We equip municipal flood crews, who clear underpasses, car parks and slipways where no mains power is left. They need a tracked, radio-controlled drainage pump robot that drives into the water, so that nobody has to stand in it.

1. Volume: 40 robots a year.
2. Pumping: 2,000 m³/h of silty fresh water against 8 m of head. It must also reach 12 m of head, where less flow is accepted.
3. Hoses: the crews own 300 mm lay-flat hoses with Storz 300 ends. Each robot feeds two.
4. Shallow water: on level ground it starts pumping in 400 mm of water and draws it down to 200 mm.
5. Safety at the intake: no finger may reach a moving blade (ISO 13857).
6. Wading: 650 mm on level ground.
7. Driving: at least 2 km/h on the flat and up a 30° bank. Mean ground pressure is at most 50 kPa with the pumps full, since it crosses soaked turf.
8. Ramps: it often pumps nose-down on slipways of up to 8°. Its power unit must then stand level.
9. Endurance: 4 hours at full output without refuelling, in air of up to 35 °C.
10. Transport: at most 2.9 m long, 2.3 m wide and 2.0 m high over everything, and 3.5 t with full tanks. Our lorry cranes lift it by four points with a plain four-leg sling.
11. Control: by radio from 200 m. A stop button on the robot, one on the remote, or a lost signal must stop all motion within 1 s and hold the robot on its slope.
12. Hauling: it pulls hoses in by rope with 8 kN.

The designer's answer:

**What the water asks for**

I start with power. 2,000 m³/h is 0.556 m³/s. If I aim at 9 m, or 0.9 bar, the water takes 50 kW. At about 70 % pump efficiency that is 70 kW at the shafts. With hydraulic losses, the prime mover gives about 94 kW. Four hours of that is 376 kWh; a battery at 0.15 kWh/kg would weigh 2.5 t, so it has to be a diesel. I take 110 kW, which leaves room for the fan and alternator.

One large pump or two? For the same water speed as in two 300 mm bores, one pump needs 424 mm. With 20 mm more for its box, and the same 144 mm under its floor, it would reach 588 mm above the ground. The frame's cross tubes begin at 546 mm. Two 300 mm pumps side by side stay under them, and each feeds one hose without a splitter.

Each shaft needs 35 kW at 1,500 rpm, so 225 N m. A submersible electric motor for this is several times heavier than an 18 kg hydraulic motor, and it would bring a generator along. Oil can also drive the tracks and cylinders. A 63 cm³ motor at 25 MPa gives 250 N m before losses and about 225 after them, so it works at its limit. It takes 95 l/min; each half of the tandem 55 cm³ pump gives 121 l/min at 2,200 rpm. The shaft's 25.4 mm motor end sees 70 MPa in torsion, before its keyseat is counted; the fatigue life with it must be worked out before release.

**Pumps that hang between the tracks**

The pumps must reach the floor to draw down, yet clear it when driving. I hang both on one carrier, hinged at the rear, with a cylinder in the middle that swings it through 9.9°. On level ground the skids touch after about 3.5°. The impellers then lie fully under water at about 360 mm depth.

Each intake is a closed stainless box that takes water only low down. It has 44 slots in the floor and 18 in the sides, each 20 x 90 mm: 0.106 m² in all, for 2.6 m/s. The highest slots end 87 mm above the floor's underside; with the skids on level ground, that is at most 133 mm above the ground. Towards the impeller, the slots stop more than 120 mm short of the blades.

A spider locates both bearing housing and casing. Its groove and bore are milled in one set-up, because the blade tips run only 1.5 mm from the casing. Impellers are investment-cast in 304, then turned; housings and shafts are turned from stainless bar; boxes are laser-cut and welded.

**A frame that leaves the middle free**

Belly cross-members would run through the pumps. I use three portals instead: 76.2 mm square tubes pass over the pumps, and legs of twin 12.7 mm plates come down to the track beams. The pump's cylinder loads the middle tube most. Pushing down, it lifts the robot's nose before it reaches its full force, so its pull governs: 45 kN at mid-span gives 9.0 kN m if I take the ends as free, so 253 MPa; with the twist it is about 260 MPa against 355 for S355. Fatigue at the lugs' welds isn't in this sum and is still to be calculated. All frame plates are laser-cut and welded, which needs no dies at 40 a year.

Seven road-wheel stations a side, 225 mm apart, give 1,350 mm of ground length on 320 mm tracks. Full of water, the robot weighs about 3,530 kg, or 34.6 kN, which makes 40 kPa. If one station a side carries everything over an edge, each of its 6306 bearings takes 8.7 kN if both wheels bear alike; I allow 11, against 16 at rest. Wheels and idlers are ductile iron, sand-cast and turned.

A 30° bank asks for 15.8 kN plus about 2.7 kN of rolling drag at 3,230 kg. The two travel units give 2,400 N m each at a radius of 215 mm: 22.3 kN together. At 175°/s they drive at 2.4 km/h.

**A platform that stands level on a ramp**

A fixed platform would leave the engine nose-down by 8°. I hinge it at the rear and put two cylinders at the front, which raise it by 9.7°. Each pushes 56 kN at 18 MPa. The whole platform with full tanks weighs about 16 kN, so lifting force is no question; the 63 mm bore is shared with the pump's cylinder, and one 30 mm pin serves all ten pivots. The coolant's header tank sits close under the roof, so that it stays the highest point at full tilt.

The deck's top lies 725 mm up. The electrical box stands on posts at 885 mm, because I keep it 135 mm above a wading line of my own at 750. The radiator draws through the nose, and a bulkhead keeps its fan from taking air out of the engine bay. The oil cooler has its own fan behind the rear grille. The hood is 1.9 mm sheet with flat faces, laser-cut, folded and welded; pressed panels would need dies that 40 a year can't carry.

Engine, hydraulic pump, valve, motors, cylinders, rubber tracks, coolers, winch and controls are bought; the relay board is made for the robot.

**Hoses, leads and the stop**

Hoses, not steel lines, cross the pivots of platform, pump unit and cylinders. Those of the pumps run forward through windows in the carrier to standpipes on the intake boxes. The loom stays above the wading line, and the hood's leads part at plugs on the electrical box. Two force-guided relays in series feed the valves, the engine's run signal and the winch's contactor. A stop button, or half a second without signal, drops them whatever the controller does. The track brakes then close by spring, and holding valves lock the cylinders.

**Putting it together, and getting back in**

The welded crawler gets wheels, travel units and tracks. The pump unit is built aside and pinned in from below. Then come the platform, engine, coolers, tanks and hood, and last the winch and the panels that are screwed on. The oil and fuel fillers and the return filter lie under top hatches, the coolant's cap under a plug in the roof. A pump seal is less handy: the impeller sits behind the spider and must come off before the cartridge slides out forwards, so the pump has to be parted from its pipe. That is workshop work.

**Against the brief**

- Volume: met; nothing needs dedicated press tools.
- Flow and head: to be tested. I expect 2,000 m³/h at 9 m, and 12 m at about 1,400 m³/h.
- Hoses: met, two Storz 300 couplings.
- Start at 400 mm: expected at 360, to be tested. Draw-down to 200 mm: expected at 150, to be tested.
- Finger safety: met as drawn, 124 mm from slots to blades, where ISO 13857 asks for 120 with slots of up to 20 mm. Ours are 20, so their tolerance must allow none wider.
- Wading 650 mm: met by height. The deck's top lies 75 mm above the water, and the engine's sump, which hangs through the deck, 25 mm. Seals are to be tested.
- Speed: met, 2.4 km/h, on the bank too, where the tracks take 12 kW and the engine has 110. Bank: drive force met, 22.3 kN for 18.5; grip and stability to be tested. Ground pressure: met, 40 kPa.
- Level on an 8° ramp: met, 9.7°.
- Endurance: met by sums. About 144 l lies above the fuel outlet, and full power burns 29 l/h, so 5 h. Cooling at 35 °C is to be tested: the oil sheds about 23 kW into a 25 kW cooler.
- Size: met, about 2.63 m long over tracks and winch hook (2.69 m once the tracks have stretched and the idlers are fully out), 2.05 m wide over the hanging lifting rings and 2.16 m with them standing out, 1.82 m high over the beacon. Mass: met by sums, 2,950 kg plus about 280 kg of fuel and oil, so 3,230 of 3,500; the first robot must be weighed.
- Craning with a plain sling: missed. Legs led to one hook would press on the hood, so it needs a spreader frame. The frame must also share the load: if two diagonal rings carry it all, each takes 1,615 kg against 1,500. I also estimate 250 MPa at the frame's knees in that case, to be tested. Before release the lifting points must move up so far that a plain sling clears the hood, and any two diagonal ones, with the frame under them, must be able to carry the whole robot at the legs' slant.
- Radio: to be tested. The receiver is rated for 300 m; the hand transmitter, with its stop button, is still to be chosen. Stopping within 1 s and holding on 30°: to be tested. Impellers, engine and its fan have no brake; I must first work out how long they run down, and if that outlasts the half second that a lost signal leaves, they need one. The oil cooler's fan isn't fed through the stop relays; before release it must be.
- Rope: met at the drum, where 600 N m at 55 mm gives 10.9 kN; whether the tracks hold on wet ground is to be tested.

One weak spot remains in the wiring. The relay board's small plugs aren't keyed against each other, and the winch's lead in a wrong socket could work its contactor. They must be checked at the first test. Before release each socket must also get a keying of its own, so that no lead fits another's place; the board may have to grow for it. The model has neither this keying, the cooler fan's new feed nor the changed lifting points yet: it still shows the low ones, on the frame as it is.

design.py (build123d, millimetres) builds the pieces and their assembly, and ends with product, the parts list, where each made piece names the folder of its shop programs. Its other words: bodies: what moves as one, the first standing still; joins: how the copies of a body hold; joints: a tree, each at 0 in the pose drawn; stops: copies that meet at the end of a range; loops: pins that close a linkage; couples: gears, screws, belts and cables; springs: their two ends; cables: drawn only; order: each copy with the way it comes from, and how far; show: about six seconds of the product at work; yearly: how many are made in a year; spec: the ratings, loads, sizes and flows of such a product; drives: what moves each axis; tools: tool points with their payload. Part 1 of 7:

FILE: design.py
"""Tracked diesel drainage robot, 2000 m3/h: a crawler, a tilting platform under a faceted hood, and a twin axial pump between the tracks.
The nose points to -x and the left side lies at -y."""
import math
from functools import cache

from build123d import *


def ring_of(count, diameter, start=0):
    return [(diameter / 2 * math.cos(a), diameter / 2 * math.sin(a)) for a in (math.radians(start + 360 * k / count) for k in range(count))]


def grid(xs, ys):
    return [(x, y) for x in xs for y in ys]


def both(size):
    return (-size, size)


def on_plane(point, a, b, c):
    """The point with its one missing coordinate (None) worked out, so that it lies in the plane of a, b and c."""
    normal, k = (Vector(b) - Vector(a)).cross(Vector(c) - Vector(a)), point.index(None)
    known = [0 if v is None else v for v in point]
    known[k] = normal.dot(Vector(a) - Vector(*known)) / tuple(normal)[k]
    return tuple(known)


LEFT, RIGHT = SIDES = (-1, 1)
X, Y, Z = Vector(1, 0, 0), Vector(0, 1, 0), Vector(0, 0, 1)
AXIS = [(0, 0)]  # a pattern of one, in the middle

# Stock
MESH_T, TRIM_T, SKIN = 1.21, 1.52, 1.9  # sheet gauges
T3, T5, T6, T8, T10, T13, T16, T19 = 3.04, 4.76, 6.35, 7.94, 9.53, 12.7, 15.88, 19.05  # plate gauges
FOAM_T, FOAM_GAP = 12.7, 9  # closed-cell EPDM seals, free and squeezed
FOLD_RADIUS = 1.1  # inside radius over thickness
SEAM_GAP = 0.03  # each panel stands back so far from a welded seam
WELD_PLAY = 0.3  # of a cut hole round what is welded into it
CLEAR = {4: 4.5, 5: 5.5, 6: 6.6, 8: 9, 10: 11, 12: 13.5, 16: 17.5}  # ISO 273 clearance holes
HEXAGON = {5: (8, 3.5, 4.7), 6: (10, 4, 5.2), 8: (13, 5.3, 6.8), 10: (16, 6.4, 8.4), 12: (18, 7.5, 10.8), 16: (24, 10, 14.8), 20: (30, 12.5, 18), 24: (36, 15, 21.5)}  # flats, head, nut
BUTTON = {4: (7.6, 2.2, 2.5), 5: (9.5, 2.75, 3), 6: (10.5, 3.3, 4), 8: (14, 4.4, 5)}  # head, height, key
SOCKET = {8: (13, 6), 10: (16, 8), 12: (18, 10)}  # head, key
WASHER = {12: (13, 24, 2.5), 16: (17, 30, 3), 20: (21, 37, 3), 24: (25, 44, 4)}
CLINCH = {5: (6.4, 8.7, 2), 6: (8.7, 11, 4)}  # shank, body, height

# Tracks: 320 x 90 x 58 links
GAUGE = 765  # from the middle to each track
TRACK_W, TRACK_T, LINKS, CORD = 320, 27, 58, 13
LUG_H, LUG_FOOT, LUG_TOP, LUG_GAP = 24, 58, 36, 34
TRACK_WINDOW, TRACK_SINK = (46, 32), 0.3  # for the sprocket's teeth; the wheels press so far into the rubber
HORN_H, HORN_Y = 40, (22, 58)
SPROCKET = (960, 273, 202)  # x, z, radius under the track
IDLER = (-1047, 336, 145)
WHEEL_R, WHEEL_PITCH, WHEEL_Z, ROLLER_Z = 90, 225, 141, 394
WHEEL_XS = [-768 + k * WHEEL_PITCH for k in range(7)]
ROLLER_XS = (-310, 205)
STATIONS = [(x, WHEEL_Z) for x in WHEEL_XS] + [(x, ROLLER_Z) for x in ROLLER_XS]

# Wheel stations: two wheels on a live axle in a welded hub, which is packed with grease
WHEEL_BEARING, WHEEL_RACE = (30, 72, 19), 43  # 6306, also in the idlers; 16 kN at rest each, for 11 when one station a side carries the robot over an edge
SEAL_W, SEAL_SLEEVE = 7, (40, 9)  # shaft seal 40 x 72 x 7 and the hardened spacer that it runs on
HUB_D, HUB_END, HUB_SEAT = 88, 63, 37
WHEEL_BACK, WHEEL_WEB, WHEEL_FACE, WHEEL_RIM = 65, 80, 115, 9  # from the track's middle
AXLE_END = 114
KEEL_GUSSET = (60, 67, 8)  # ahead of and behind each hub; reach from the keel's middle; snipe over the keel's weld
RELIEF = {20: (5, 16.2), 24: (5, 19.6), 27: (3, 24), 30: (3, 27), 40: (3, 37.7)}  # thread reliefs: width, diameter

# Idler, yoke and recoil spring
IDLER_RIM, IDLER_HUB, IDLER_SEAT = 19, 27.5, 1.5  # half widths
FORK_GAP, FORK_T, FORK_DEPTH, FORK_END = 59, T19, 88, 500
YOKE, SEAM_NOTCH = 97, (24, 4)  # all that goes into the beam passes the least bore that its tube may have, 99.5, and the tube's seam, which lies above or below
TAKE_UP, RECOIL, SLACKEN = 60, 25, 35  # the idler goes out so far as the track stretches by 2 %, back so far against its spring, and so far with the grease let out
SPRING_D, SPRING_FITTED = 90, 740
OUTER_SPRING = (SPRING_D, 18, 925, 32)  # outside, wire, free length, coils; preset, and at the stop at 590 MPa (the inner one at 640) by EN 13906-1
INNER_SPRING = (50, 10, 955, 61)  # together 22.2 kN on their tie rod, twice the track's pull in reverse, and 25 at the stop
TIE_ROD = (27, 20, 48)  # diameter, thread, length beyond the spring
ADJUSTER_L, NIPPLE_Z, RAM_D, RAM_SEAT, GLAND_L, PISTON = 280, 215, 40, 14, 40, (48, 15)
RAM_L = RAM_SEAT + SLACKEN + GLAND_L + TAKE_UP + PISTON[1]
ADJUSTER_BUSH, BUSH_HOLE = (23.8, 16.5, 12), 24  # outside, bore, length; it passes the beam's inner wall, so that the bolt clamps the barrel to the outer wall and leaves the tube unsqueezed
BEAM_HOLES = ((ADJUSTER_BUSH[1], ADJUSTER_L, -1), (BUSH_HOLE, ADJUSTER_L, 1), (BUSH_HOLE, NIPPLE_Z, 1))  # size, place and wall: for bolt, bush and grease gun

# Travel units and sprockets
TEETH, TOOTH_H, SPROCKET_T = 15, 22, T19
DRUM_D, DRUM_END = 222, 196
MOTOR_D, MOTOR_L, CASE_BOLTS = 180, 170, ring_of(9, 215, 10)
DRUM_BOLTS = ring_of(9, 256, 10)
TRAVEL_RATIO, TRAVEL_PORTS, TRAVEL_PORT, TRAVEL_DRAIN = 45, both(22), (150, 82), 123

# Crawler frame
BEAM, BEAM_Z, BEAM_X = 114.3, 286, (-840, 705)
TUBE, RAIL_Y, RAIL_Z, RAIL_X = 76.2, 440, 584, (-700, 1090)
PORTAL_XS = (-640, -50, 560)
BEAM_TOP, BEAM_BOTTOM, BEAM_INNER = BEAM_Z + BEAM / 2, BEAM_Z - BEAM / 2, GAUGE - BEAM / 2
RAIL_TOP, RAIL_BOTTOM = RAIL_Z + TUBE / 2, RAIL_Z - TUBE / 2
LEG_BOTTOM = WHEEL_Z + WHEEL_R + 9  # clear of the road wheels
HAUNCH, LEG_FOOT, LEG_TIP = (70, 80), 95, 10  # a leg plate's reach and depth under its cross tube, its reach over the track beam, and the height of both tips
SPROCKET_SEAT = BEAM / 2 - SPROCKET_T / 2  # from the drive plate
ADJUSTER_X = IDLER[0] + FORK_END + SPRING_FITTED
TRUNNION = (T6 - BEAM / 2, T6 - BEAM / 2 + YOKE)  # its outer and inner end
FORK_BLOCK_X = BEAM_X[0] + TAKE_UP + 30  # it stays 20 inside the beam's mouth at the end of the take-up
LINE_CLAMP_XS, UNION_XS = (-130, 330), (470, -470)
LINE_Y, LINE_ZS = RAIL_Y + TUBE / 2 + 13, (RAIL_Z - 16, RAIL_Z + 16)
TONGUE_END = 10  # lugs and gussets pass through both plates of their leg, and stand out so far for the weld
LUG_TONGUE, GUSSET_TONGUE, GUSSET_ZS, GUSSET_END = (-38, 62), (545, 645), (262, 326), 835

# Pivots: one pin for all hinges and cylinder eyes
PIN_D, PIN_PLAY, EYE_W, EYE_R, LUG_RISE, BUSH_D = 30, 0.3, 30, 38, 48, 36
LUG_Y = EYE_W / 2 + 0.5 + T13 / 2  # middle of each lug from the eye's
PIN_GRIP = 2 * LUG_Y + T13 + 0.4
PIN_HEAD, PIN_FLATS, KEEPER = 8, 36, (24.8, 0)  # the head of a screw in the lug stands against a flat, so that the pin turns in its eye only
GREASE_WAY, NIPPLE_TAP = (5, 4), 8  # along and across the pin
HINGE_X, HINGE_Y = 1000, 180
TILT_Z, DIP_Z = RAIL_TOP + LUG_RISE, RAIL_BOTTOM - LUG_RISE
LIFT_X, LIFT_Y = -781, 490
LIFT_Z, LIFT_STROKE = (310, 900), 300
DIP_X, DIP_EYE_Z, DIP_STROKE = PORTAL_XS[1] - TUBE / 2 - LUG_RISE, 148, 195
BARREL_D, BORE_D, ROD_D = 73, 63, 35

# Side plates and lifting rings
SIDE_Y, SIDE_Z, SIDE_FLANGE = 940, (94, 454), 40
SIDE_NOSE, SIDE_CHIN = (-1002, 335, 119), -826  # centre and radius of the front end; where the lower edge begins
DRIVE_HOLE, IDLER_HOLE = 230, 106
PAD_XS, PAD_Z, PAD = (-667, 625), 335, (106, 174)
PAD_BOLTS, RING_Z = grid(both(32), both(63)), 42

# Platform
DECK_RAIL_Y, DECK_RAIL_X = 355, (-1130, 1186)
DECK_RAIL_Z = RAIL_TOP + T19 + TUBE / 2
DECK_UNDER = DECK_RAIL_Z + TUBE / 2
DECK = DECK_UNDER + T8

# Hood: corners of its right half
SKIRT, KNEE, SHOULDER, LEDGE, ROOF, SPINE, POD = 612, 740, 1452, 1658, 1709, 598, 869
HOOD_MIDDLE = (0, 0, 1000)
CHIN, NOSE_KNEE = (-1196, 494, SKIRT), (-1196, 494, KNEE)
CHEEK_FOOT, CHEEK_KNEE, CHEEK_TOP = (-1073, SPINE, SKIRT), (-1073, SPINE, KNEE), (-922, SPINE, 1328)
BROW_FOOT, BROW_TOP = on_plane((-1102, None, 1371), NOSE_KNEE, CHEEK_KNEE, CHEEK_TOP), (-1017, 448, 1485)
ROOF_FRONT, ROOF_REAR, TAIL_TOP, TAIL_FOOT = (-8, SPINE, ROOF), (916, SPINE, ROOF), (1231, SPINE, 1441), (1231, SPINE, SKIRT)
POD_CHIN, POD_KNEE = (-978, 668, SKIRT), (-978, 668, KNEE)
WAIST_FOOT, WAIST_TOP, HIP_FOOT, HIP_TOP = (117, POD, SKIRT), (117, POD, SHOULDER), (853, POD, SKIRT), (853, POD, SHOULDER)
POD_BROW = on_plane((-846, None, 1267), POD_CHIN, WAIST_FOOT, WAIST_TOP)
POD_PEAK, POD_CREST, POD_TAIL_TOP, POD_TAIL_FOOT = (-6, 655, LEDGE), (895, 655, LEDGE), (1225, 662, 1412), (1225, 662, SKIRT)
BAND_Z, BAND_FRONT_X, BAND_REAR_X = 1620, -940, 1170  # inner edge of the grey side band

# Doors, in their walls: u from the wall's fold, v = z. The first edge carries the hinges.
DOOR_GAP = 3
ENGINE_DOOR = [(82, 840), (82, 1349), (907, 1192), (997, 840)]
REAR_DOOR = [(43, 680), (43, 988), (378, 988), (378, 680)]
ENGINE_HINGES, REAR_HINGES = (936, 1245), (740, 927)
ENGINE_LOCK, REAR_LOCK = (895, 1026), (325, 833)
HINGE_L, HINGE_W, HINGE_T, KNUCKLE = 80, 34, 2.5, 10
HINGE_HOLES = grid([21], (-26, 0, 26))
LOCK_HOLE, LOCK_REACH = 22, 54
VENT = (189, 366, 984, 1252)
VENT_SCREWS = grid((VENT[0] + 14, VENT[1] - 14), (VENT[2] + 14, (VENT[2] + VENT[3]) / 2, VENT[3] - 14))
VENT_U = (VENT[0] + VENT[1]) / 2
VENT_HOLES = grid([VENT_U + k * 14.8 for k in range(-4, 5)], [1012 + k * 14.5 for k in range(8)])
AIR_BOX_DEPTH, SNORKEL = 45, (92, 100, 140)  # behind the vent; bore, outside and flange of the air cleaner's snorkel
GAUGE_X, GAUGE_Z, GAUGE_SLOT = 701, 1292, (54, 185)

# Top hatches
HATCH_X, HATCH_LIP_X = (160, 757), (244, 727)
HATCH_INNER, HATCH_CREST, HATCH_LIP = SPINE + DOOR_GAP, 690, (832, 1535)
HATCH_SEAL, HATCH_HINGE_XS, HATCH_LOCK = 12, (290, 630), (478, 46)
HATCH_OPENING = (265, 700, 28, 188)  # in the pod's slope

# Front panel, in the nose's face: u = y, v from the knee
FRONT_PANEL, FRONT_WINDOW = ((399, 90), (321, 554)), ((345, 142), (284, 500))
FRONT_SCREWS = [*grid(both(273), [106]), *grid(both(198), [537])]
FRONT_FOLDS, FRONT_TROUGH = (128, 176, 196, 262, 282, 360, 380, 446, 466, 514), 18
FRONT_STEP, FRONT_MARGIN = 18, 11.2  # the frame's step round the liner; from a fold to the middle of the nearest holes
MESH_HOLE, MESH_PITCH = 14, 16
BADGE, BADGE_END_R, BADGE_V = (176, 120), 46, 321

# Cowl, lamps and stack, on the bonnet: u = y, v from the brow
COWL_FOOT, COWL_BROW, COWL_CREST, COWL_TAIL = (290, 135), (269, 166, 72), (868, 16), (400, 915)
COWL_FLANGE = 24
LAMP_YS, LAMP_V, LAMP_D, LAMP_DIP = (-330, -110, 110, 330), 50, 104, 15
STACK, STACK_D, STACK_KNEE, STACK_BEND, STACK_R, STACK_TIP = (-753, 176), 69.85, 1635, 68, 76, 160

# Tail: air outlet, lamps, grille and the winch's arch: u = y, v = z
WING_Y, WING_TIP_X, WING_FOOT_X, WING_MESH = 476, 1237, 1165, (430, 42, 172)
BEACON, BEACON_BAND, WING_GLAND = (1180, 412), (28, 42), (1114, 1657)
REAR_LAMP, REAR_LAMP_HOLE = (440, 1323), 106
ARCH = [(465, SKIRT - 10), (390, 684), (250, 684), (250, 855), (155, 967)]
GRILLE = [(335, 1378), (335, 1236), (500, 1236), (500, 797), (288, 797), (288, 878), (168, 1005)]
GRILLE_WINDOW = [(297, 1338), (297, 1196), (460, 1196), (460, 840), (320, 840), (320, 895), (197, 1044)]
GRILLE_SCREWS = [(0, 1359), *((side * u, v) for side in SIDES for u, v in ((318, 1359), (482, 1217), (482, 1016), (482, 816), (305, 816), (176, 1023)))]
SLAT_ZS, SLAT_DEPTH = [1296 - 43.6 * k for k in range(11)], 28
BAR_YS = (101, GRILLE_WINDOW[0][0] - T3 / 2)

# Control panel, in the right rear wall
PANEL_AT, PANEL, PANEL_WELL, PANEL_DEPTH = (214, 1205), (404, 340), (360, 296), 28
PANEL_SCREWS = grid((-193, 0, 193), both(161))
CONTROLS = {"Push button": [(122, 96), (122, 46), (42, -20)], "Pressure gauge": [(45, 68)], "Engine meter": [(-85, 68)], "Knob": [(112, -22), (112, -86)],
            "Pilot lamp": [(-12 - 38 * k, -18) for k in range(4)], "Key switch": [(45, -82)], "Main switch": [(-42, -80)], "Stop button": [(-120, -80)]}
CONTROL_D = 22  # IEC 60947-5-1 mounting hole

# Upper frame
POST, HOOP_XS, STUB_XS, STUB_H = 38.1, (80, 862), (-990, 1204), 160
POST_Y, FOOT_BOLT_Y = SPINE - SKIN - POST / 2, 528

# Pump unit. In its round pieces z runs with the water, from the spider's middle.
PUMP_Y, PUMP_Z, SPIDER_X = 202, 302, -540
PIPE_BORE = 300  # DN300
PIPE_D = PIPE_BORE + 2 * T3
FRONT_X, OUTLET_X = -1060, 1119.5  # inner faces of the front plate and the outlet plate
END_Z, END_Y, END_T = (468, 548), 370, T16
END_BOLTS = grid((-342, -140, 140, 342), (488, 528))
CARRIER, CARRIER_Y, CARRIER_Z, WEB_X = 50.8, 292, 498.5, -300
INTAKE = (332, 320)
INTAKE_BOLTS = [p for p in grid((-151, 0, 151), (-137, 0, 137)) if p != (0, 0)]
SPIDER_Z, SPOKE_W = T19 / 2, 20  # half the spider's thickness
INTAKE_L = SPIDER_X - SPIDER_Z - FRONT_X - T16
INTAKE_HALF, INTAKE_T, STRAINER_T = (INTAKE[0] / 2 - 2, INTAKE[1] / 2 - 2), T5, T6  # of its walls and its floor
INTAKE_XS = (-INTAKE_L - SPIDER_Z, -SPIDER_Z)
STRAINER_SLOT, SLOT_PITCH, SLOT_REACH = (20, 90), (27, 101), 90  # ISO 13857: slots of 20 end over 120 from the blades
SLOT_ZS = [-SLOT_REACH - STRAINER_SLOT[1] / 2 - k * SLOT_PITCH[1] for k in range(4)]
SLOT_ACROSS = [k * SLOT_PITCH[0] + 12 * math.trunc(k / 3) for k in range(-5, 6)]  # the floor's rows stand apart at the skids
SLOT_LEVELS = [STRAINER_T + 17 + k * SLOT_PITCH[0] - INTAKE_HALF[1] for k in range(3)]  # the sides' rows end 87 above the floor's underside
RIB_ZS, RIB_W, SADDLE_GAP = [z - SLOT_PITCH[1] / 2 for z in SLOT_ZS[:-1]], (22, 40), 120
SKID_H, SKID_X = 34, (SLOT_ACROSS[-4] + SLOT_ACROSS[-3]) / 2  # the skids keep the slotted floor off the ground
HOSE_DY, HOSE_X, HOSE_Z, PORT_RISE = 38, -990, 506, 92  # pump hoses
PORT, DRAIN = (27, 18, 36), (14, 12, 20)  # ISO 9974 thread, its length, and the width of its boss
PORT_V, MOTOR_HALF, PORT_BORE = PORT_RISE - 20, 92, 16  # the motor's ports lie above its axis, clear of its bolts
ELBOW_RISE, SEALING_RING = 38, (32, 2, 1)  # the motor's elbows; outside, thickness and seat of the ring on them
STANDPIPE_DY, STANDPIPE_Z, STANDPIPE_TOP, STANDPIPE_HEX, UNION_NUT = 138, 585, 549, (31.75, 465, 480), (41, 24)
STANDPIPE_D, STANDPIPE_HOLE, UNION = 31.5, 38, (30, 14)  # shank, its grommet's hole, and the thread of ISO 8434-1 size 20 S
STANDPIPE_FOOT = PUMP_Z + PORT_V + ELBOW_RISE + SEALING_RING[1] - SEALING_RING[2]
GAUGE_BOSS, ELBOW_HEADS = 44, (32, 17)  # in the box's sides; heads of the hoses' and the drain's elbows
CASING_END, FLANGE_D, FLANGE_BOLTS = 125, 366, ring_of(8, 340, 22.5)
CASING_D, REGISTER = 316, (310, 3, 6.35)  # the casing's spigot and its groove in the spider: diameter, depth, width
PIPE_CORD, SPACER_BORE = 4, 317  # the spacer ring holds the O-ring's squeeze at 24 %
PIPE_Z, COUPLING_Z = CASING_END + 0.5, OUTLET_X + T6 + T3 - SPIDER_X
PIPE_L = COUPLING_Z + 12 - PIPE_Z
COUPLING_D, COUPLING_L, COUPLING_BOLTS = 378, 102, ring_of(4, 340, 45)
POD_D, POD_WALL, POD_Z, VANES = 127, 3, (140, 300), 5
HOUSING_L, HOUSING_BOLTS, SPIGOT_D = 200, ring_of(6, 108), 85
MOTOR_Z = -HOUSING_L - 86  # behind its adapter
MOTOR_PILOT, MOTOR_BOLTS, MOTOR_SHAFT = (101.6, 9.7), ring_of(4, 127, 45), 25.4  # SAE J744 B-B four-bolt face
PUMP_BEARING, PUMP_RACE, PUMP_BEARING_ZS = (40, 80, 18), 54, (-180, -68)  # 7208 back to back, so that their load centres lie 160 apart
SHAFT_NUT = (58, 50, 9)  # M40 x 1.5: outside, bearing face, height
SEAL_D, SEAL_SEAT, SEAL_ROOM, SEAL_Z = 35, 50, 58, -31  # EN 12756 seal, 55 long
PILOT_CORD, PILOT_GROOVE, PLUG_Z = 3, (54.7, 2.3), -39  # O-rings round the pilots; oil plugs
KEY_HOLE = 10  # over and under the oil plugs
IMPELLER_D, IMPELLER_HUB, IMPELLER_Z, IMPELLER_BORE, BLADES = 297, 130, (24, 104), 30, 4
BLADE_ROWS = [(36, 36, 3), (18, 46, 7), (0, 59, 8), (-18, 75, 7), (-36, 94, 3)]  # angle, height, thickness: left-handed, so that it drives the water toward +z
IMPELLER_KEY, SLEEVE_KEY = (8, 7, 50, 61), (6.35, 6.35, 31.75, MOTOR_Z + 71)  # width, height, length, middle; DIN 6885 and SAE
SLEEVE_D, SLEEVE_Z, SHAFT_Z = 48, (MOTOR_Z + 12, MOTOR_Z + 90), (MOTOR_Z + 52, 136)

# Deck and what stands on it
DECK_CROSS_XS = (DECK_RAIL_X[0] + TUBE / 2, -100, 600, OUTLET_X - END_T + TUBE / 2)
OUTRIGGER_XS, OUTRIGGER_L, TOWER_XS, STUB_L = (200, 760), 440, (LIFT_X - 101, LIFT_X + 101), 190
DECK_PLAN = [(-1165, 470), (-1050, 590), (-925, 590), (-925, 655), (120, 845), (120, 864), (845, 864), (845, 838), (1160, 663), (1160, 590), (1222, 590), (1222, 200), (1362, 200)]
ENGINE_X, CRANK_Z, FAN = -20, 960, (-880, 1075)  # flywheel housing's face
MOUNTS, MOUNT_H, MOUNT_BOLTS = grid((-740, -210), both(265)), 45, grid(both(48), [0])
OIL_PUMP_BOLTS, OIL_PUMP_PILOT, PLATE_T = grid(both(90.5), [0]), 127, (15, 30)  # SAE C two-bolt face, on a plate so thick at its rim and its boss
BELL_PILOT, BELL_BOLTS = 409.58, ring_of(12, 428.62, 15)  # SAE 3 flywheel housing
FLYWHEEL_PILOT, FLYWHEEL_FACE, FLYWHEEL_BOLTS, COUPLING_T = 352.42, -39.6, ring_of(8, 333.38, 22.5), 10  # SAE 11 1/2 flywheel
SPLINE = (14, 27.2, 31.2, 3.2)  # SAE C shaft: teeth, root, tip, tooth; straight flanks
OIL_PUMP_X, INLET_Z, INLET_REACH, SUCTION_D = ENGINE_X + PLATE_T[1], 140, 150, 76  # 0.9 m/s in the suction hose
RADIATOR_PORTS, COOLER_PORTS = ((-275, 618), (220, 72)), ((-250, 670), (-250, 195))
COOLANT_OUT, COOLANT_IN = (-768, -130), (-785, 1075)  # the engine's spigots, x and y, x and z: they stand square to the radiator's, so that each hose has a bend that takes the shake
RADIATOR_X, COOLER_X, COOLER_FRAME, COOLER_SCREWS = -1005, 1166, 16, grid((-219, -73, 73, 219), [420])  # the side frames' thickness
BOBBIN, BOBBIN_ZS, COOLER_POST = (50, 30, 12, 15), (240, 510), (70, 65, 25, 545)  # rubber mounts: diameter, length, stud, thread; their posts: web, flange at foot and top, height
RADIATOR, OIL_COOLER, VENT_PORT = (320, 90, 600, 90), (320, 215, 650, 70), (300, 630)  # half width, bottom and top of the core, depth; to the header tank
BULKHEAD_X = RADIATOR_X - RADIATOR[3] / 2 - FOAM_GAP - SKIN / 2
VALVE_X, VALVE_BOLTS, SECTIONS = 615, grid(both(90), both(270)), [(k - 2.5) * 76 for k in range(6)]
CLEANER, CLEANER_Z, CLEANER_BOLTS = (-240, -480), 1170, grid(both(45), both(45))
TANK_X, TANK_Y, TANK = 472, 665, (710, 340, 700)  # 160 litres
TANK_BOLTS, TANK_DRAIN = grid((-190, 0, 190), both(185)), (-170, -112)  # the drains lie inboard of the tracks, with room for a can
COCK_AT, COCK_L, COCK_GUARD = (TANK_X + TANK_DRAIN[0], TANK_Y + TANK_DRAIN[1]), 165, (45, -39, 27, 185)  # the guard's half width, back, front and depth
SERVICE_Y = 65  # all that is filled or changed stands so far out on the lids, under the hatches
OIL_FILLER, FILTER_AT, FUEL_FILLER, SENDER_AT = ((x, SERVICE_Y) for x in (-115, 125, -15, -140))
FILTER_D, FILTER_BOLTS, SENDER_BOLTS = 130, ring_of(4, 175, 45), ring_of(4, 88, 45)
HEADER, HEADER_AT, HEADER_Z = (300, 190, 105), (310, 485), 1565  # close under the roof, so that its level stays above radiator and cylinder head at full tilt
HEADER_BOLTS, HEADER_OUTLET, HEADER_VENT_YS = grid(both(162), (-20, 75)), (110, -70, -30), (-72, -44)  # the outlet lies at the end that stays low
HEADER_STAND, FILL_HOLE = (185, (-35, 95), (12, 112)), 100  # half length, edges of its top and of its feet; in the roof, over the cap
OIL_OUTLET, CASE_DRAINS, FUEL_OUTLET = (-278, 75), grid((140, 90), [520]), (-110, 75)  # in the inner walls; the baffle parts the oil's outlet from all returns
G3, G_HALF = (87.88, 2.309, 102, 32, 78), (20.96, 1.814, 28, 18, 14)  # ISO 228 thread and pitch, the socket's outside and length, bore
SUCTION_PAD, SUCTION_BEND, SOCKET_BACK = 130, (88.9, 76), 6  # doubler on the tank's wall; outside and radius of the elbow on it; the socket's shoulder
SUCTION_Y, SUCTION_Z = TANK[1] / 2 + T8 + SUCTION_BEND[1] - TANK_Y, DECK + T5 + OIL_OUTLET[1]
INLET_WAY = Vector(SUCTION_Y, SUCTION_Z - CRANK_Z).normalized()  # the pump's spigot looks at the hose's bend
COCK_CLAMP, CLAMP_X = (114, 25, 20), TANK_X - OIL_OUTLET[0] - 220  # outside, width and thread's length of the clamp on the suction cock's tail
GAUGE_BOLTS = both(63.5)
BOX_X, BOX_Y, BOX, BOX_POST = -120, 520, (300, 290, 175), 160  # the sealed electrical box stands 135 above the 750 mm wading line
BOX_Z, BOX_BOLTS, BOX_RIM = DECK + BOX_POST, grid(both(80), both(100)), 18
LID_SCREWS = [p for p in grid(*((-reach, 0, reach) for reach in (size / 2 + BOX_RIM / 2 for size in BOX[:2]))) if p != (0, 0)]
GASKET_SQUEEZE = 0.5
BOX_GLANDS = {"engine": (-100, 140), "valves": (-60, 140), "battery": (-120, 90), "contactor": (-85, 90), "fan": (-50, 90), "winch": (-15, 90)}  # one lead each
BOX_PLUGS = {"signals": (-15, 140), "main switch": (35, 140), "panel": (85, 140), "antenna": (124, 140), "front lamps": (35, 90), "rear lamps": (85, 90)}  # the hood's leads, which part here when it is lifted; the antenna's plug is coaxial
PLUG_ENDS = (-16, 42)
CONTROLLER_AT, RECEIVER_AT, BOARD_AT = (-80, 0), (70, -85), (70, 45)
CONTROLLER, RECEIVER, BOARD, STANDOFF = (120, 200), (100, 84), (110, 130), T3 + 10
BATTERY, POLE, POLE_H = (207, 175, 190), (80, 64), 18  # EN 50342 size L1: its poles are sunk along one long edge
BATTERIES_AT, BATTERY_PITCH, CLAMP_RODS, ROD_L = (-530, 513), 186, grid(both(60), [0]), 220
FUSE_L = 45
ANTENNA_AT, ANTENNA = (400, 0), (100, 24, 14)  # a low disc in the middle of the roof, which is its ground plane: diameter, height, length of its stud
SWITCH_X, SWITCH_Y, ISOLATOR_Z, CONTACTOR_Z, CONTACTOR_SCREWS = -345, 620, 990, 880, grid([0], both(38))  # behind the right engine door
WINCH_X, WINCH_Z, WINCH_FEET, WINCH_POSTS = 1300, 822, (-50, 148), (172, 196)
TIE_BAR_Z, HOOK_Y = 76, 55
WINCH_BOLTS, WINCH_BRACKET_YS = grid(both(36), WINCH_FEET), (WINCH_FEET[0] - 30, WINCH_FEET[1] + 30)
TRAVEL_SLOT = (905, 1050, 515, 578)  # in the deck

BOARD_SOCKETS = {"battery": (-45, -22), "main switch": (-45, 18), "controller": (12, -48), "panel": (-14, -48), "receiver": (-1, -48), "front lamps": (40, 16), "rear lamps": (48, 16), "fan": (44, 40), "winch": (37, -48),
                 "contactor": (40, -22)}  # pin 1


# ---- Sketching and placing

def place(origin, z=Z, x=None):
    return Plane(origin=Vector(origin), z_dir=Vector(z), x_dir=None if x is None else Vector(x)).location


def lengthwise(x, y, z):
    """Stands a flat piece along the robot: its x stays x, its y points up."""
    return place((x, y, z), -Y, X)


def crosswise(x, y, z, side=RIGHT):
    """Stands a flat piece across the robot: its x points to that side, its y up."""
    return place((x, y, z), X * side, Y * side)


def symmetric(half):
    """A whole outline from its half at +x."""
    return [*half, *((-p[0], *p[1:]) for p in reversed(half))]


def outline(points, mode=Mode.ADD):
    """Sketches a polygon; a third number rounds that corner."""
    edges, ends = [], []
    for before, (x, y, *radius), after in zip(points[-1:] + points[:-1], points, points[1:] + points[:1]):
        p = Vector(x, y)
        a, b = (Vector(*before[:2]) - p).normalized(), (Vector(*after[:2]) - p).normalized()
        half = math.radians(a.get_angle(b)) / 2
        leg = radius[0] / math.tan(half) if radius else 0
        ends.append((p + a * leg, p + b * leg))
        if radius:
            edges.append(Edge.make_three_point_arc(p + a * leg, p + (a + b).normalized() * radius[0] * (1 / math.sin(half) - 1), p + b * leg))
    edges += [Edge.make_line(a[1], b[0]) for a, b in zip(ends, ends[1:] + ends[:1]) if (a[1] - b[0]).length > 1e-6]
    add(Face(Wire(edges)), mode=mode)


def holes(diameter, points):
    with Locations(*points):
        Circle(diameter / 2, mode=Mode.SUBTRACT)


def window(x0, x1, y0, y1, radius=0, mode=Mode.SUBTRACT):
    outline([(x, y, radius) if radius else (x, y) for x, y in ((x0, y0), (x1, y0), (x1, y1), (x0, y1))], mode)


def inset(points, by):
    """A polygon with its edges moved inward: all by one size, or each (the one that starts at that point) by its own."""
    points = [Vector(*p) for p in points]
    by = by if isinstance(by, (list, tuple)) else [by] * len(points)
    pairs = list(zip(points, points[1:] + points[:1]))
    turn = math.copysign(1, sum(a.cross(b).Z for a, b in pairs))
    inward = [Z.cross(b - a).normalized() * turn for a, b in pairs]
    moved = []
    for k, p in enumerate(points):
        m, n = inward[k - 1], inward[k]
        moved.append((p.X + (by[k - 1] * n.Y - by[k] * m.Y) / m.cross(n).Z, p.Y + (by[k] * m.X - by[k - 1] * n.X) / m.cross(n).Z))
    return moved


def chamfered(points):
    """A turned profile (radius, z); a third number is the chamfer of that corner."""
    plain = []
    for before, (r, z, *size), after in zip(points[-1:] + points[:-1], points, points[1:] + points[:1]):
        corner = Vector(r, z)
        plain += [tuple(corner + (Vector(*p[:2]) - corner).normalized() * size[0])[:2] for p in (before, after)] if size else [(r, z)]
    return plain


def mirrored(half):
    """A whole turned profile from its half at +z."""
    return [*half, *((p[0], -p[1], *p[2:]) for p in reversed(half))]


def turned(profile, mode=Mode.ADD):
    with BuildSketch(Plane.XZ) as section:
        outline(profile)
    revolve(section.sketch, Axis.Z, mode=mode)


def block(x0, x1, y0, y1, z0, z1, radius=0, mode=Mode.ADD):
    with BuildSketch(Plane.XY.offset(z0)) as plan:
        window(x0, x1, y0, y1, radius, Mode.ADD)
    extrude(plan.sketch, z1 - z0, dir=Z, mode=mode)


def rod(diameter, start, end, mode=Mode.ADD):
    start, way = Vector(start), Vector(end) - Vector(start)
    add(Solid.make_cylinder(diameter / 2, way.length, Plane(start, z_dir=way)), mode=mode)


def bores(diameter, points, z0, z1, mode=Mode.SUBTRACT):
    add([Solid.make_cylinder(diameter / 2, z1 - z0, Plane((x, y, z0))) for x, y in points], mode=mode)


def hexagon(flats, z0, z1, mode=Mode.ADD):
    with BuildSketch(Plane.XY.offset(z0)) as section:
        RegularPolygon(flats / 2, 6, major_radius=False)
    extrude(section.sketch, z1 - z0, dir=Z, mode=mode)


def box_tube(size, wall, length):
    """Square tube along z, from 0."""
    block(*both(size / 2), *both(size / 2), 0, length, 1.5 * wall)
    block(*both(size / 2 - wall), *both(size / 2 - wall), 0, length, 0.5 * wall, Mode.SUBTRACT)


def pipe(outside, bore, z0, z1):
    turned([(bore / 2, z0), (outside / 2, z0), (outside / 2, z1), (bore / 2, z1)])


def perforation(pitch, v0, v1, half_width):
    """Staggered rows of hole centres between v0 and v1, within half_width(v) of the middle."""
    step = pitch * math.sin(math.radians(60))
    rows = int((v1 - v0) / step) + 1
    levels = [(v0 + v1 - (rows - 1) * step) / 2 + k * step for k in range(rows)]
    return [(u, v) for k, v in enumerate(levels) for u in ((n + k % 2 / 2) * pitch for n in range(-40, 41)) if abs(u) <= half_width(v)]


class Panel:
    """A flat face of the bodywork: u and v lie in it, w points out of it."""

    def __init__(self, origin, u, v, outward):
        self.origin, self.u, self.v = Vector(origin), Vector(u).normalized(), Vector(v).normalized()
        self.w = self.u.cross(self.v) * math.copysign(1, self.u.cross(self.v).dot(Vector(outward)))
        self.plane = Plane(self.origin, x_dir=self.u, z_dir=self.u.cross(self.v))

    def point(self, u, v, w=0):
        return self.origin + self.u * u + self.v * v + self.w * w

    def flat(self, w, u=0, v=0):
        """The place of a flat piece that is drawn in u and v, with its middle plane at w."""
        return place(self.point(u, v, w), self.plane.z_dir, self.u)

    def out(self, u, v, w=0):
        return place(self.point(u, v, w), self.w, self.u)

    def into(self, u, v, w=0):
        return place(self.point(u, v, w), -self.w, self.u)

    def pierce(self, diameter, points, depth=4):
        add([Solid.make_cylinder(diameter / 2, 2 * depth, Plane(self.point(u, v, -depth), x_dir=self.u, z_dir=self.w)) for u, v in points], mode=Mode.SUBTRACT)

    def honeycomb(self, flats, points, depth=4):
        cell = Solid.extrude(Face(Wire.make_polygon([self.point(u, v, -depth) for u, v in ring_of(6, flats / math.cos(math.pi / 6), 30)])), self.w * 2 * depth)
        add([Pos(self.u * u + self.v * v) * cell for u, v in points], mode=Mode.SUBTRACT)

    def cut(self, points, depth=4):
        with BuildSketch(self.plane) as opening:
            outline(points)
        extrude(opening.sketch, depth, both=True, mode=Mode.SUBTRACT)


# ---- Folded sheet

def oriented(facet, inside):
    """A facet's corners, anticlockwise as seen from outside, and its outward normal."""
    points = [Vector(p) for p in facet]
    normal = sum((a.cross(b) for a, b in zip(points, points[1:] + points[:1])), Vector()).normalized()
    return (points, normal) if normal.dot(points[0] - Vector(inside)) > 0 else (points[::-1], -normal)


def fold(facets, thickness, inside, beside=(), on=None):
    """Folds one blank. The facets are its outer faces; each is bent from the first one before it with which it shares an edge.
    Other shared edges, also those with the facets beside it, are open corner seams. Edges that lie in the panel 'on' stand on it."""
    radius, shell = FOLD_RADIUS * thickness, [oriented(f, inside) for f in (*facets, *beside)]
    edges = [list(zip(points, points[1:] + points[:1])) for points, _ in shell]
    meet = {(i, m): (j, n) for i in range(len(facets)) for m, (a, b) in enumerate(edges[i]) for j in range(len(shell)) for n, (c, d) in enumerate(edges[j])
            if i != j and (a - d).length + (b - c).length < 0.01}
    bends = [min((j, n, i, m) for (i, m), (j, n) in meet.items() if i == k) for k in range(1, len(facets))]
    bent = {edge for j, n, i, m in bends for edge in ((j, n), (i, m))}

    def angle(i, m):
        (a, b), p, q = edges[i][m], shell[i][1], shell[meet[i, m][0]][1]
        return math.atan2(p.cross(q).dot((b - a).normalized()), p.dot(q))

    def setback(i, m):
        if (i, m) in bent:
            return (radius + thickness * (angle(i, m) > 0)) * math.tan(abs(angle(i, m)) / 2)
        if (i, m) in meet:
            return thickness * math.tan(max(angle(i, m), 0) / 2) + SEAM_GAP * (1 + (meet[i, m][0] < len(facets)))
        if on and all(abs((p - on.origin).dot(on.w)) < 0.01 for p in edges[i][m]):
            return max(thickness / math.tan(math.acos(shell[i][1].dot(on.w))), 0)
        return 0

    flats = []
    for i, (points, normal) in enumerate(shell[:len(facets)]):
        plane = Plane(points[0], z_dir=normal)
        corners = inset([tuple(plane.to_local_coords(p))[:2] for p in points], [setback(i, m) for m in range(len(points))])
        flats.append([plane.from_local_coords(p) for p in corners])
    extrude(Face(Wire.make_polygon(flats[0])), thickness, dir=-shell[0][1])
    for j, n, i, m in bends:
        a, b, c, d = flats[j][n], flats[j][(n + 1) % len(flats[j])], flats[i][m], flats[i][(m + 1) % len(flats[i])]
        way, normal, turn = (b - a).normalized(), shell[j][1], angle(j, n)
        a, b = a + way * max((d - a).dot(way), 0), b + way * min((c - b).dot(way), 0)
        axis = Axis(a - normal * (radius + thickness), way) if turn > 0 else Axis(a + normal * radius, -way)
        revolve(Face(Wire.make_polygon([a, b, b - normal * thickness, a - normal * thickness])), axis, math.degrees(abs(turn)))
        extrude(Face(Wire.make_polygon(flats[i])), thickness, dir=-shell[i][1])


def handed(facets, side):
    return [[(x, side * y, z) for x, y, z in facet] for facet in facets]


def span(a, b):
    """The facet that runs across the robot between the corners a and b of its right side."""
    return [a, b, (b[0], -b[1], b[2]), (a[0], -a[1], a[2])]


# ---- The track's path

def track_path():
    """Arcs of the track's inner face, from the sprocket over the top: (wheel, from, to)."""
    wheels = [SPROCKET, *((x, ROLLER_Z, WHEEL_R) for x in ROLLER_XS[::-1]), IDLER, *((x, WHEEL_Z, WHEEL_R) for x in (WHEEL_XS[0], WHEEL_XS[-1]))]
    leave = [math.atan2(b[1] - a[1], b[0] - a[0]) - math.acos((a[2] - b[2]) / math.dist(a[:2], b[:2])) for a, b in zip(wheels, wheels[1:] + wheels[:1])]
    return [(wheel, leave[k - 1], leave[k - 1] + (leave[k] - leave[k - 1]) % math.tau) for k, wheel in enumerate(wheels)]


def on_wheel(wheel, angle, out):
    return Vector(wheel[0] + (wheel[2] + out) * math.cos(angle), wheel[1] + (wheel[2] + out) * math.sin(angle))


def track_loop(out):
    """The track's outline, so far outside its inner face."""
    path, edges = track_path(), []
    for (wheel, a, b), (following, c, _) in zip(path, path[1:] + path[:1]):
        edges += [Edge.make_three_point_arc(*(on_wheel(wheel, t, out) for t in (a, (a + b) / 2, b))), Edge.make_line(on_wheel(wheel, b, out), on_wheel(following, c, out))]
    return Wire(edges)


def track_links(phase):
    """A place on the inner face for each link, its y outward; link 0 lies behind the sprocket."""
    path, runs = track_path(), []
    for (wheel, a, b), (following, c, _) in zip(path, path[1:] + path[:1]):
        runs += [((b - a) * (wheel[2] + CORD), wheel, a, True), ((on_wheel(following, c, 0) - on_wheel(wheel, b, 0)).length, wheel, b, False)]
    length, places = sum(run[0] for run in runs), []
    for k in range(LINKS):
        s = ((-path[0][1] % math.tau) * (SPROCKET[2] + CORD) + (k + phase) * length / LINKS) % length
        for size, wheel, angle, curved in runs:
            if s <= size:
                break
            s -= size
        angle += s / (wheel[2] + CORD) * curved
        places.append(Location(on_wheel(wheel, angle, 0) + Vector(-math.sin(angle), math.cos(angle)) * s * (not curved), (0, 0, math.degrees(angle) - 90)))
    return places


# ---- Faces of the hood

NOSE_FACETS = [span(BROW_FOOT, NOSE_KNEE), span(NOSE_KNEE, CHIN), span(BROW_TOP, BROW_FOOT), span(ROOF_FRONT, BROW_TOP)]
ROOF_FACETS = [span(ROOF_FRONT, ROOF_REAR), span(ROOF_REAR, TAIL_TOP), span(TAIL_TOP, TAIL_FOOT)]
CHEEK_FACETS = [[NOSE_KNEE, CHEEK_KNEE, CHEEK_TOP, BROW_FOOT], [CHIN, CHEEK_FOOT, CHEEK_KNEE, NOSE_KNEE], [BROW_FOOT, CHEEK_TOP, BROW_TOP], [BROW_TOP, CHEEK_TOP, ROOF_FRONT]]
FRONT_BAND_FACETS = [[CHEEK_FOOT, CHEEK_KNEE, CHEEK_TOP, ROOF_FRONT, *((x, SPINE, z) for x, z in ((ROOF_FRONT[0], BAND_Z), (-815, 1240), (BAND_FRONT_X, KNEE), (BAND_FRONT_X, SKIRT)))]]
REAR_BAND_FACETS = [[ROOF_FRONT, ROOF_REAR, TAIL_TOP, TAIL_FOOT, *((x, SPINE, z) for x, z in ((BAND_REAR_X, SKIRT), (BAND_REAR_X, 1400), (880, BAND_Z), (ROOF_FRONT[0], BAND_Z)))]]
WALL_FACETS = [[WAIST_FOOT, HIP_FOOT, HIP_TOP, WAIST_TOP], [POD_CHIN, WAIST_FOOT, WAIST_TOP, POD_BROW, POD_KNEE], [HIP_FOOT, POD_TAIL_FOOT, POD_TAIL_TOP, HIP_TOP]]
SLOPE_FACETS = [[WAIST_TOP, HIP_TOP, POD_CREST, POD_PEAK], [POD_BROW, WAIST_TOP, POD_PEAK], [HIP_TOP, POD_TAIL_TOP, POD_CREST]]
LEDGE_FACETS = [[a, b, (b[0], SPINE, b[2]), (a[0], SPINE, a[2])] for a, b in ((POD_PEAK, POD_CREST), (POD_BROW, POD_PEAK), (POD_KNEE, POD_BROW), (POD_CHIN, POD_KNEE), (POD_CREST, POD_TAIL_TOP), (POD_TAIL_TOP, POD_TAIL_FOOT))]
HOOD_SIDE = CHEEK_FACETS + FRONT_BAND_FACETS + REAR_BAND_FACETS + WALL_FACETS + SLOPE_FACETS + LEDGE_FACETS
HOOD_FACETS = NOSE_FACETS + ROOF_FACETS + handed(HOOD_SIDE, LEFT) + handed(HOOD_SIDE, RIGHT)


def across(a, b, outward):
    """The panel across the robot that rises from the corner a to the corner b."""
    return Panel((a[0], 0, a[2]), Y, (b[0] - a[0], 0, b[2] - a[2]), outward)


def upright(a, b, side):
    """The wall on that side that runs from the corner a to the corner b."""
    return Panel((a[0], side * a[1], 0), (b[0] - a[0], side * (b[1] - a[1]), 0), Z, Y * side)


FACE, BONNET, TAIL_SLOPE = across(NOSE_KNEE, BROW_FOOT, -X), across(BROW_TOP, ROOF_FRONT, Z), across(TAIL_TOP, ROOF_REAR, Z)
TAIL, TOP = Panel((TAIL_TOP[0], 0, 0), Y, Z, X), Panel((0, 0, ROOF), X, Y, Z)
FRONT_WALL = {side: upright(WAIST_FOOT, POD_CHIN, side) for side in SIDES}
REAR_WALL = {side: upright(HIP_FOOT, POD_TAIL_FOOT, side) for side in SIDES}
SLOPE = {side: Panel((0, side * POD_PEAK[1], LEDGE), X, (0, side * (POD - POD_PEAK[1]), SHOULDER - LEDGE), Z) for side in SIDES}
LID = {side: Panel((0, side * HATCH_LIP[0], HATCH_LIP[1]), X, (0, side * (HATCH_CREST - HATCH_LIP[0]), ROOF - HATCH_LIP[1]), Z) for side in SIDES}
WING_TIP, WING_FOOT = (WING_TIP_X, WING_Y, ROOF), on_plane((WING_FOOT_X, WING_Y, None), *ROOF_FACETS[1][:3])
WING_FACE, WING_SIDE = across(WING_FOOT, WING_TIP, X), Panel((0, WING_Y, 0), X, Z, Y)
COWL_SEAT = Panel(BONNET.point(0, 0, SKIN), BONNET.u, BONNET.v, Z)
COWL_TOP = across(tuple(BONNET.point(*COWL_BROW)), tuple(BONNET.point(0, *COWL_CREST)), Z)
COWL_PLAN = symmetric([COWL_FOOT, COWL_TAIL])

COWL_SCREWS = [(side * (COWL_FOOT[0] + (COWL_TAIL[0] - COWL_FOOT[0]) * f + COWL_FLANGE / 2 + 1), COWL_FOOT[1] + (COWL_TAIL[1] - COWL_FOOT[1]) * f) for side in SIDES for f in (0.1, 0.5, 0.9)] + grid(both(200), [COWL_FOOT[1] - COWL_FLANGE / 2 - 1])
STACK_V = (STACK[0] - COWL_TOP.origin.X) / COWL_TOP.v.X
STACK_SCREWS = ring_of(4, 132, 45)
HATCH_HINGE_Y = SPINE + DOOR_GAP / 2


def hinge_holes(u, levels, leaf):
    """Screw holes of the leaves on the door (leaf 1) or on the wall (leaf -1)."""
    return [(u + leaf * du, v + dv) for v in levels for du, dv in HINGE_HOLES]


def hatch_holes(side, leaf):
    return [(x, side * y) for y, x in hinge_holes(HATCH_HINGE_Y, HATCH_HINGE_XS, leaf)]


def hood_panel(facets):
    fold(facets, SKIN, HOOD_MIDDLE, [f for f in HOOD_FACETS if f not in facets])


def half_width(trapezium, v):
    (u0, v0), (u1, v1) = trapezium
    return u0 + (u1 - u0) * (v - v0) / (v1 - v0)


def corner_holes(size, at=(0, 0)):
    return [(at[0] + x, at[1] + y) for x, y in grid(both(size[0] / 2 - 6), both(size[1] / 2 - 6))]


def shifted(points, *origins):
    return [(x + dx, y + dy) for dx, dy in origins for x, y in points]


UNIT_SCREWS = corner_holes(CONTROLLER, CONTROLLER_AT) + corner_holes(RECEIVER, RECEIVER_AT) + corner_holes(BOARD, BOARD_AT)
DECK_TAPPED = (shifted(MOUNT_BOLTS, *MOUNTS) + shifted(VALVE_BOLTS, (VALVE_X, 0)) + shifted(CLEANER_BOLTS, CLEANER)
               + shifted(TANK_BOLTS, *grid([TANK_X], both(TANK_Y))) + shifted(CLAMP_RODS, BATTERIES_AT))


# ---- Standard fasteners

@cache
def make_hex_bolt(d, length):
    flats, head, _ = HEXAGON[d]
    with BuildPart() as bolt:
        hexagon(flats, 0, head)
        turned(chamfered([(0, 0), (0.58 * flats, 0), (0.58 * flats, head, 0.08 * flats), (0, head)]), Mode.INTERSECT)
        turned(chamfered([(0, 0), (d / 2, 0), (d / 2, -length, 0.6), (0, -length)]))
    return bolt.part


@cache
def make_cap_screw(d, length):
    head, key = SOCKET[d]
    with BuildPart() as screw:
        turned(chamfered([(0, d), (head / 2, d, d / 10), (head / 2, 0), (d / 2, 0), (d / 2, -length, 0.6), (0, -length)]))
        hexagon(key, 0.45 * d, d, Mode.SUBTRACT)
    return screw.part


@cache
def make_button_screw(d, length):
    head, height, key = BUTTON[d]
    with BuildPart() as screw:
        turned(chamfered([(0, height), (0.65 * key, height), (0.42 * head, 0.55 * height), (head / 2, 0.15 * height), (head / 2, 0), (d / 2, 0), (d / 2, -length, 0.6), (0, -length)]))
        hexagon(key, 0.4 * height, height, Mode.SUBTRACT)
    return screw.part


@cache
def make_nut(d):
    flats, _, height = HEXAGON[d]
    with BuildPart() as nut:
        hexagon(flats, 0, height)
        bores(d, [(0, 0)], 0, height)
    return nut.part


@cache
def make_lock_nut(d):
    flats, _, height = HEXAGON[d]
    with BuildPart() as nut:
        hexagon(flats, 0, height)
        turned([(0, height), (0.47 * flats, height), (0.4 * flats, height + 0.3 * d), (0, height + 0.3 * d)])
        bores(d, [(0, 0)], 0, height + d)
    return nut.part


@cache
def make_washer(d):
    bore, outside, thickness = WASHER[d]
    with BuildPart() as washer:
        pipe(outside, bore, 0, thickness)
    return washer.part


@cache
def make_clinch_nut(d):
    shank, body, height = CLINCH[d]
    with BuildPart() as nut:
        pipe(body, d, 0, height)
        pipe(shank, d, -0.9, 0)
    return nut.part


@cache
def make_stud(d, length):
    with BuildPart() as stud:
        turned(chamfered([(0, 0), (d / 2, 0), (d / 2, -length, 0.6), (0, -length)]))
    return stud.part


@cache
def make_ring(outside, bore, width):
    """A bearing's ring or a shaft seal."""
    with BuildPart() as ring:
        pipe(outside, bore, 0, width)
    return ring.part


# ---- Running gear

@cache
def make_track():
    top = TRACK_T + LUG_H
    with BuildPart() as lug:
        with BuildSketch():
            outline(symmetric([(LUG_FOOT / 2 + 2, TRACK_T - 6), (LUG_TOP / 2, top)]))
        extrude(amount=TRACK_W / 2, both=True)
        with BuildSketch(Plane.YZ):
            outline([(0, LUG_GAP / 2 - 4), (top, LUG_GAP / 2 + 4), (top, TRACK_W / 2 - 16), (TRACK_T + 4, TRACK_W / 2), (0, TRACK_W / 2)])
            mirror(about=Plane.XZ)
        extrude(amount=LUG_FOOT, both=True, mode=Mode.INTERSECT)
    with BuildPart() as horn:
        with BuildSketch():
            outline(symmetric([(9, -HORN_H), (18, 4)]))
        extrude(amount=HORN_Y[1], both=True)
        with BuildSketch(Plane.YZ):
            outline([(4, HORN_Y[0]), (4, HORN_Y[1]), (-HORN_H, HORN_Y[1] - 12), (-HORN_H, HORN_Y[0] + 6)])
            mirror(about=Plane.XZ)
        extrude(amount=LUG_FOOT, both=True, mode=Mode.INTERSECT)
    with BuildPart() as track:
        extrude(Face(track_loop(TRACK_T), [track_loop(-TRACK_SINK)]), TRACK_W / 2, both=True)
        add([at * solid for at in track_links(0) for solid in (*lug.solids(), *horn.solids())])
        add([at * Solid.make_box(TRACK_WINDOW[0], TRACK_T + 12, TRACK_WINDOW[1], Plane((-TRACK_WINDOW[0] / 2, -8, -TRACK_WINDOW[1] / 2))) for at in track_links(0.5)], mode=Mode.SUBTRACT)
        block(IDLER[0], SPROCKET[0], -5, 0, *both(TRACK_W), mode=Mode.SUBTRACT)  # the floor flattens the lugs under the end wheels
    return track.part


WHEEL_PROFILE = chamfered([(WHEEL_BEARING[0] / 2, WHEEL_BACK, 0.5), (WHEEL_R, WHEEL_BACK, 2), (WHEEL_R, WHEEL_FACE, 2), (WHEEL_R - WHEEL_RIM, WHEEL_FACE, 1),
                           (WHEEL_R - WHEEL_RIM - 4, WHEEL_WEB + 4), (WHEEL_R - WHEEL_RIM - 8, WHEEL_WEB), (WHEEL_BEARING[0] / 2, WHEEL_WEB, 0.5)])


@cache
def make_road_wheel():
    with BuildPart() as wheel:
        turned(WHEEL_PROFILE)
    return wheel.part


def threaded_end(d, shoulder, end, collar):
    """A threaded end with its relief, from the shoulder out to the axis; the collar centres the washer."""
    start, (width, root) = shoulder + collar, RELIEF[d]
    return [(d / 2, shoulder), (d / 2, start), (root / 2, start), (root / 2, start + width), (d / 2, start + width), (d / 2, end, 2), (0, end)]


AXLE_RELIEF = WHEEL_WEB + 2
AXLE_PROFILE = chamfered(mirrored([(18.5, HUB_SEAT), (WHEEL_BEARING[0] / 2, HUB_SEAT), (WHEEL_BEARING[0] / 2, HUB_END - SEAL_W + 1), (WHEEL_BEARING[0] / 2 - 0.02, HUB_END - SEAL_W + 2),
                                   (WHEEL_BEARING[0] / 2 - 0.02, WHEEL_WEB - 1, 0.5), *threaded_end(24, WHEEL_WEB - 1, AXLE_END, AXLE_RELIEF - WHEEL_WEB + 1)]))


@cache
def make_wheel_axle():
    with BuildPart() as axle:
        turned(AXLE_PROFILE)
    return axle.part


HUB_PROFILE = chamfered(mirrored([(31, HUB_SEAT), (WHEEL_BEARING[1] / 2, HUB_SEAT), (WHEEL_BEARING[1] / 2, HUB_END, 1), (HUB_D / 2, HUB_END, 1)]))


@cache
def make_wheel_hub():
    with BuildPart() as hub:
        turned(HUB_PROFILE)
    return hub.part


IDLER_PROFILE = chamfered(mirrored([(31, IDLER_SEAT), (WHEEL_BEARING[1] / 2, IDLER_SEAT), (WHEEL_BEARING[1] / 2, IDLER_HUB, 1), (47, IDLER_HUB), (49, 11), (53, 7),
                                    (IDLER[2] - 23, 7), (IDLER[2] - 19, 11), (IDLER[2] - 18, IDLER_RIM), (IDLER[2], IDLER_RIM, 3)]))


@cache
def make_idler():
    with BuildPart() as idler:
        turned(IDLER_PROFILE)
    return idler.part


IDLER_AXLE_PROFILE = chamfered(mirrored([(8, FORK_GAP / 2 - 0.2), (WHEEL_BEARING[0] / 2, FORK_GAP / 2 - 0.2, 1), (WHEEL_BEARING[0] / 2, IDLER_SEAT), (18.5, IDLER_SEAT)]))


@cache
def make_idler_axle():
    with BuildPart() as axle:
        turned(IDLER_AXLE_PROFILE)
    return axle.part


def spacer_profile(stock=0):
    """The seal's lip runs on its outside, which is hardened and ground."""
    bore, outside = WHEEL_BEARING[0] / 2 + 0.05, SEAL_SLEEVE[0] / 2 + stock
    return chamfered([(bore, 0, 0.5), (outside, 0, 0.5 + stock), (outside, SEAL_SLEEVE[1]), (bore, SEAL_SLEEVE[1])])


@cache
def make_idler_spacer():
    with BuildPart() as spacer:
        turned(spacer_profile())
    return spacer.part


@cache
def make_fork_plate():
    drop, shoulder = BEAM_Z - IDLER[1], BEAM_X[0] - RECOIL - SLACKEN - 2 - IDLER[0]
    low, high = drop - FORK_DEPTH / 2, drop + FORK_DEPTH / 2
    with BuildPart() as plate:
        with BuildSketch():
            outline([(-40, 40, 40), (-40, -40, 30), (shoulder - 30, low), (FORK_END, low), (FORK_END, high), (shoulder, high), (shoulder, 40, 10)])
            holes(16.5, AXIS)
        extrude(amount=FORK_T / 2, both=True)
    return plate.part


def fork_block(hole):
    width, depth = SEAM_NOTCH
    with BuildPart() as guide:
        with BuildSketch():
            RectangleRounded(FORK_GAP, YOKE, 2)
            with Locations(*grid([0], both(YOKE / 2))):
                RectangleRounded(width, 2 * depth, 2, mode=Mode.SUBTRACT)
            holes(hole, AXIS)
        extrude(amount=T19 / 2, both=True)
    return guide.part


@cache
def make_fork_block():
    """Its hole passes the socket for the tie rod's nut."""
    return fork_block(46)


@cache
def make_spring_block():
    return fork_block(TIE_ROD[1] + 1.5)


def fitted_spring(outside, wire):
    with BuildPart() as spring:
        pipe(outside, outside - 2 * wire, 0, SPRING_FITTED)
    return spring.part


@cache
def make_recoil_spring():
    return fitted_spring(*OUTER_SPRING[:2])


@cache
def make_inner_spring():
    """Wound the other way, so that the coils of the two can't lock."""
    return fitted_spring(*INNER_SPRING[:2])
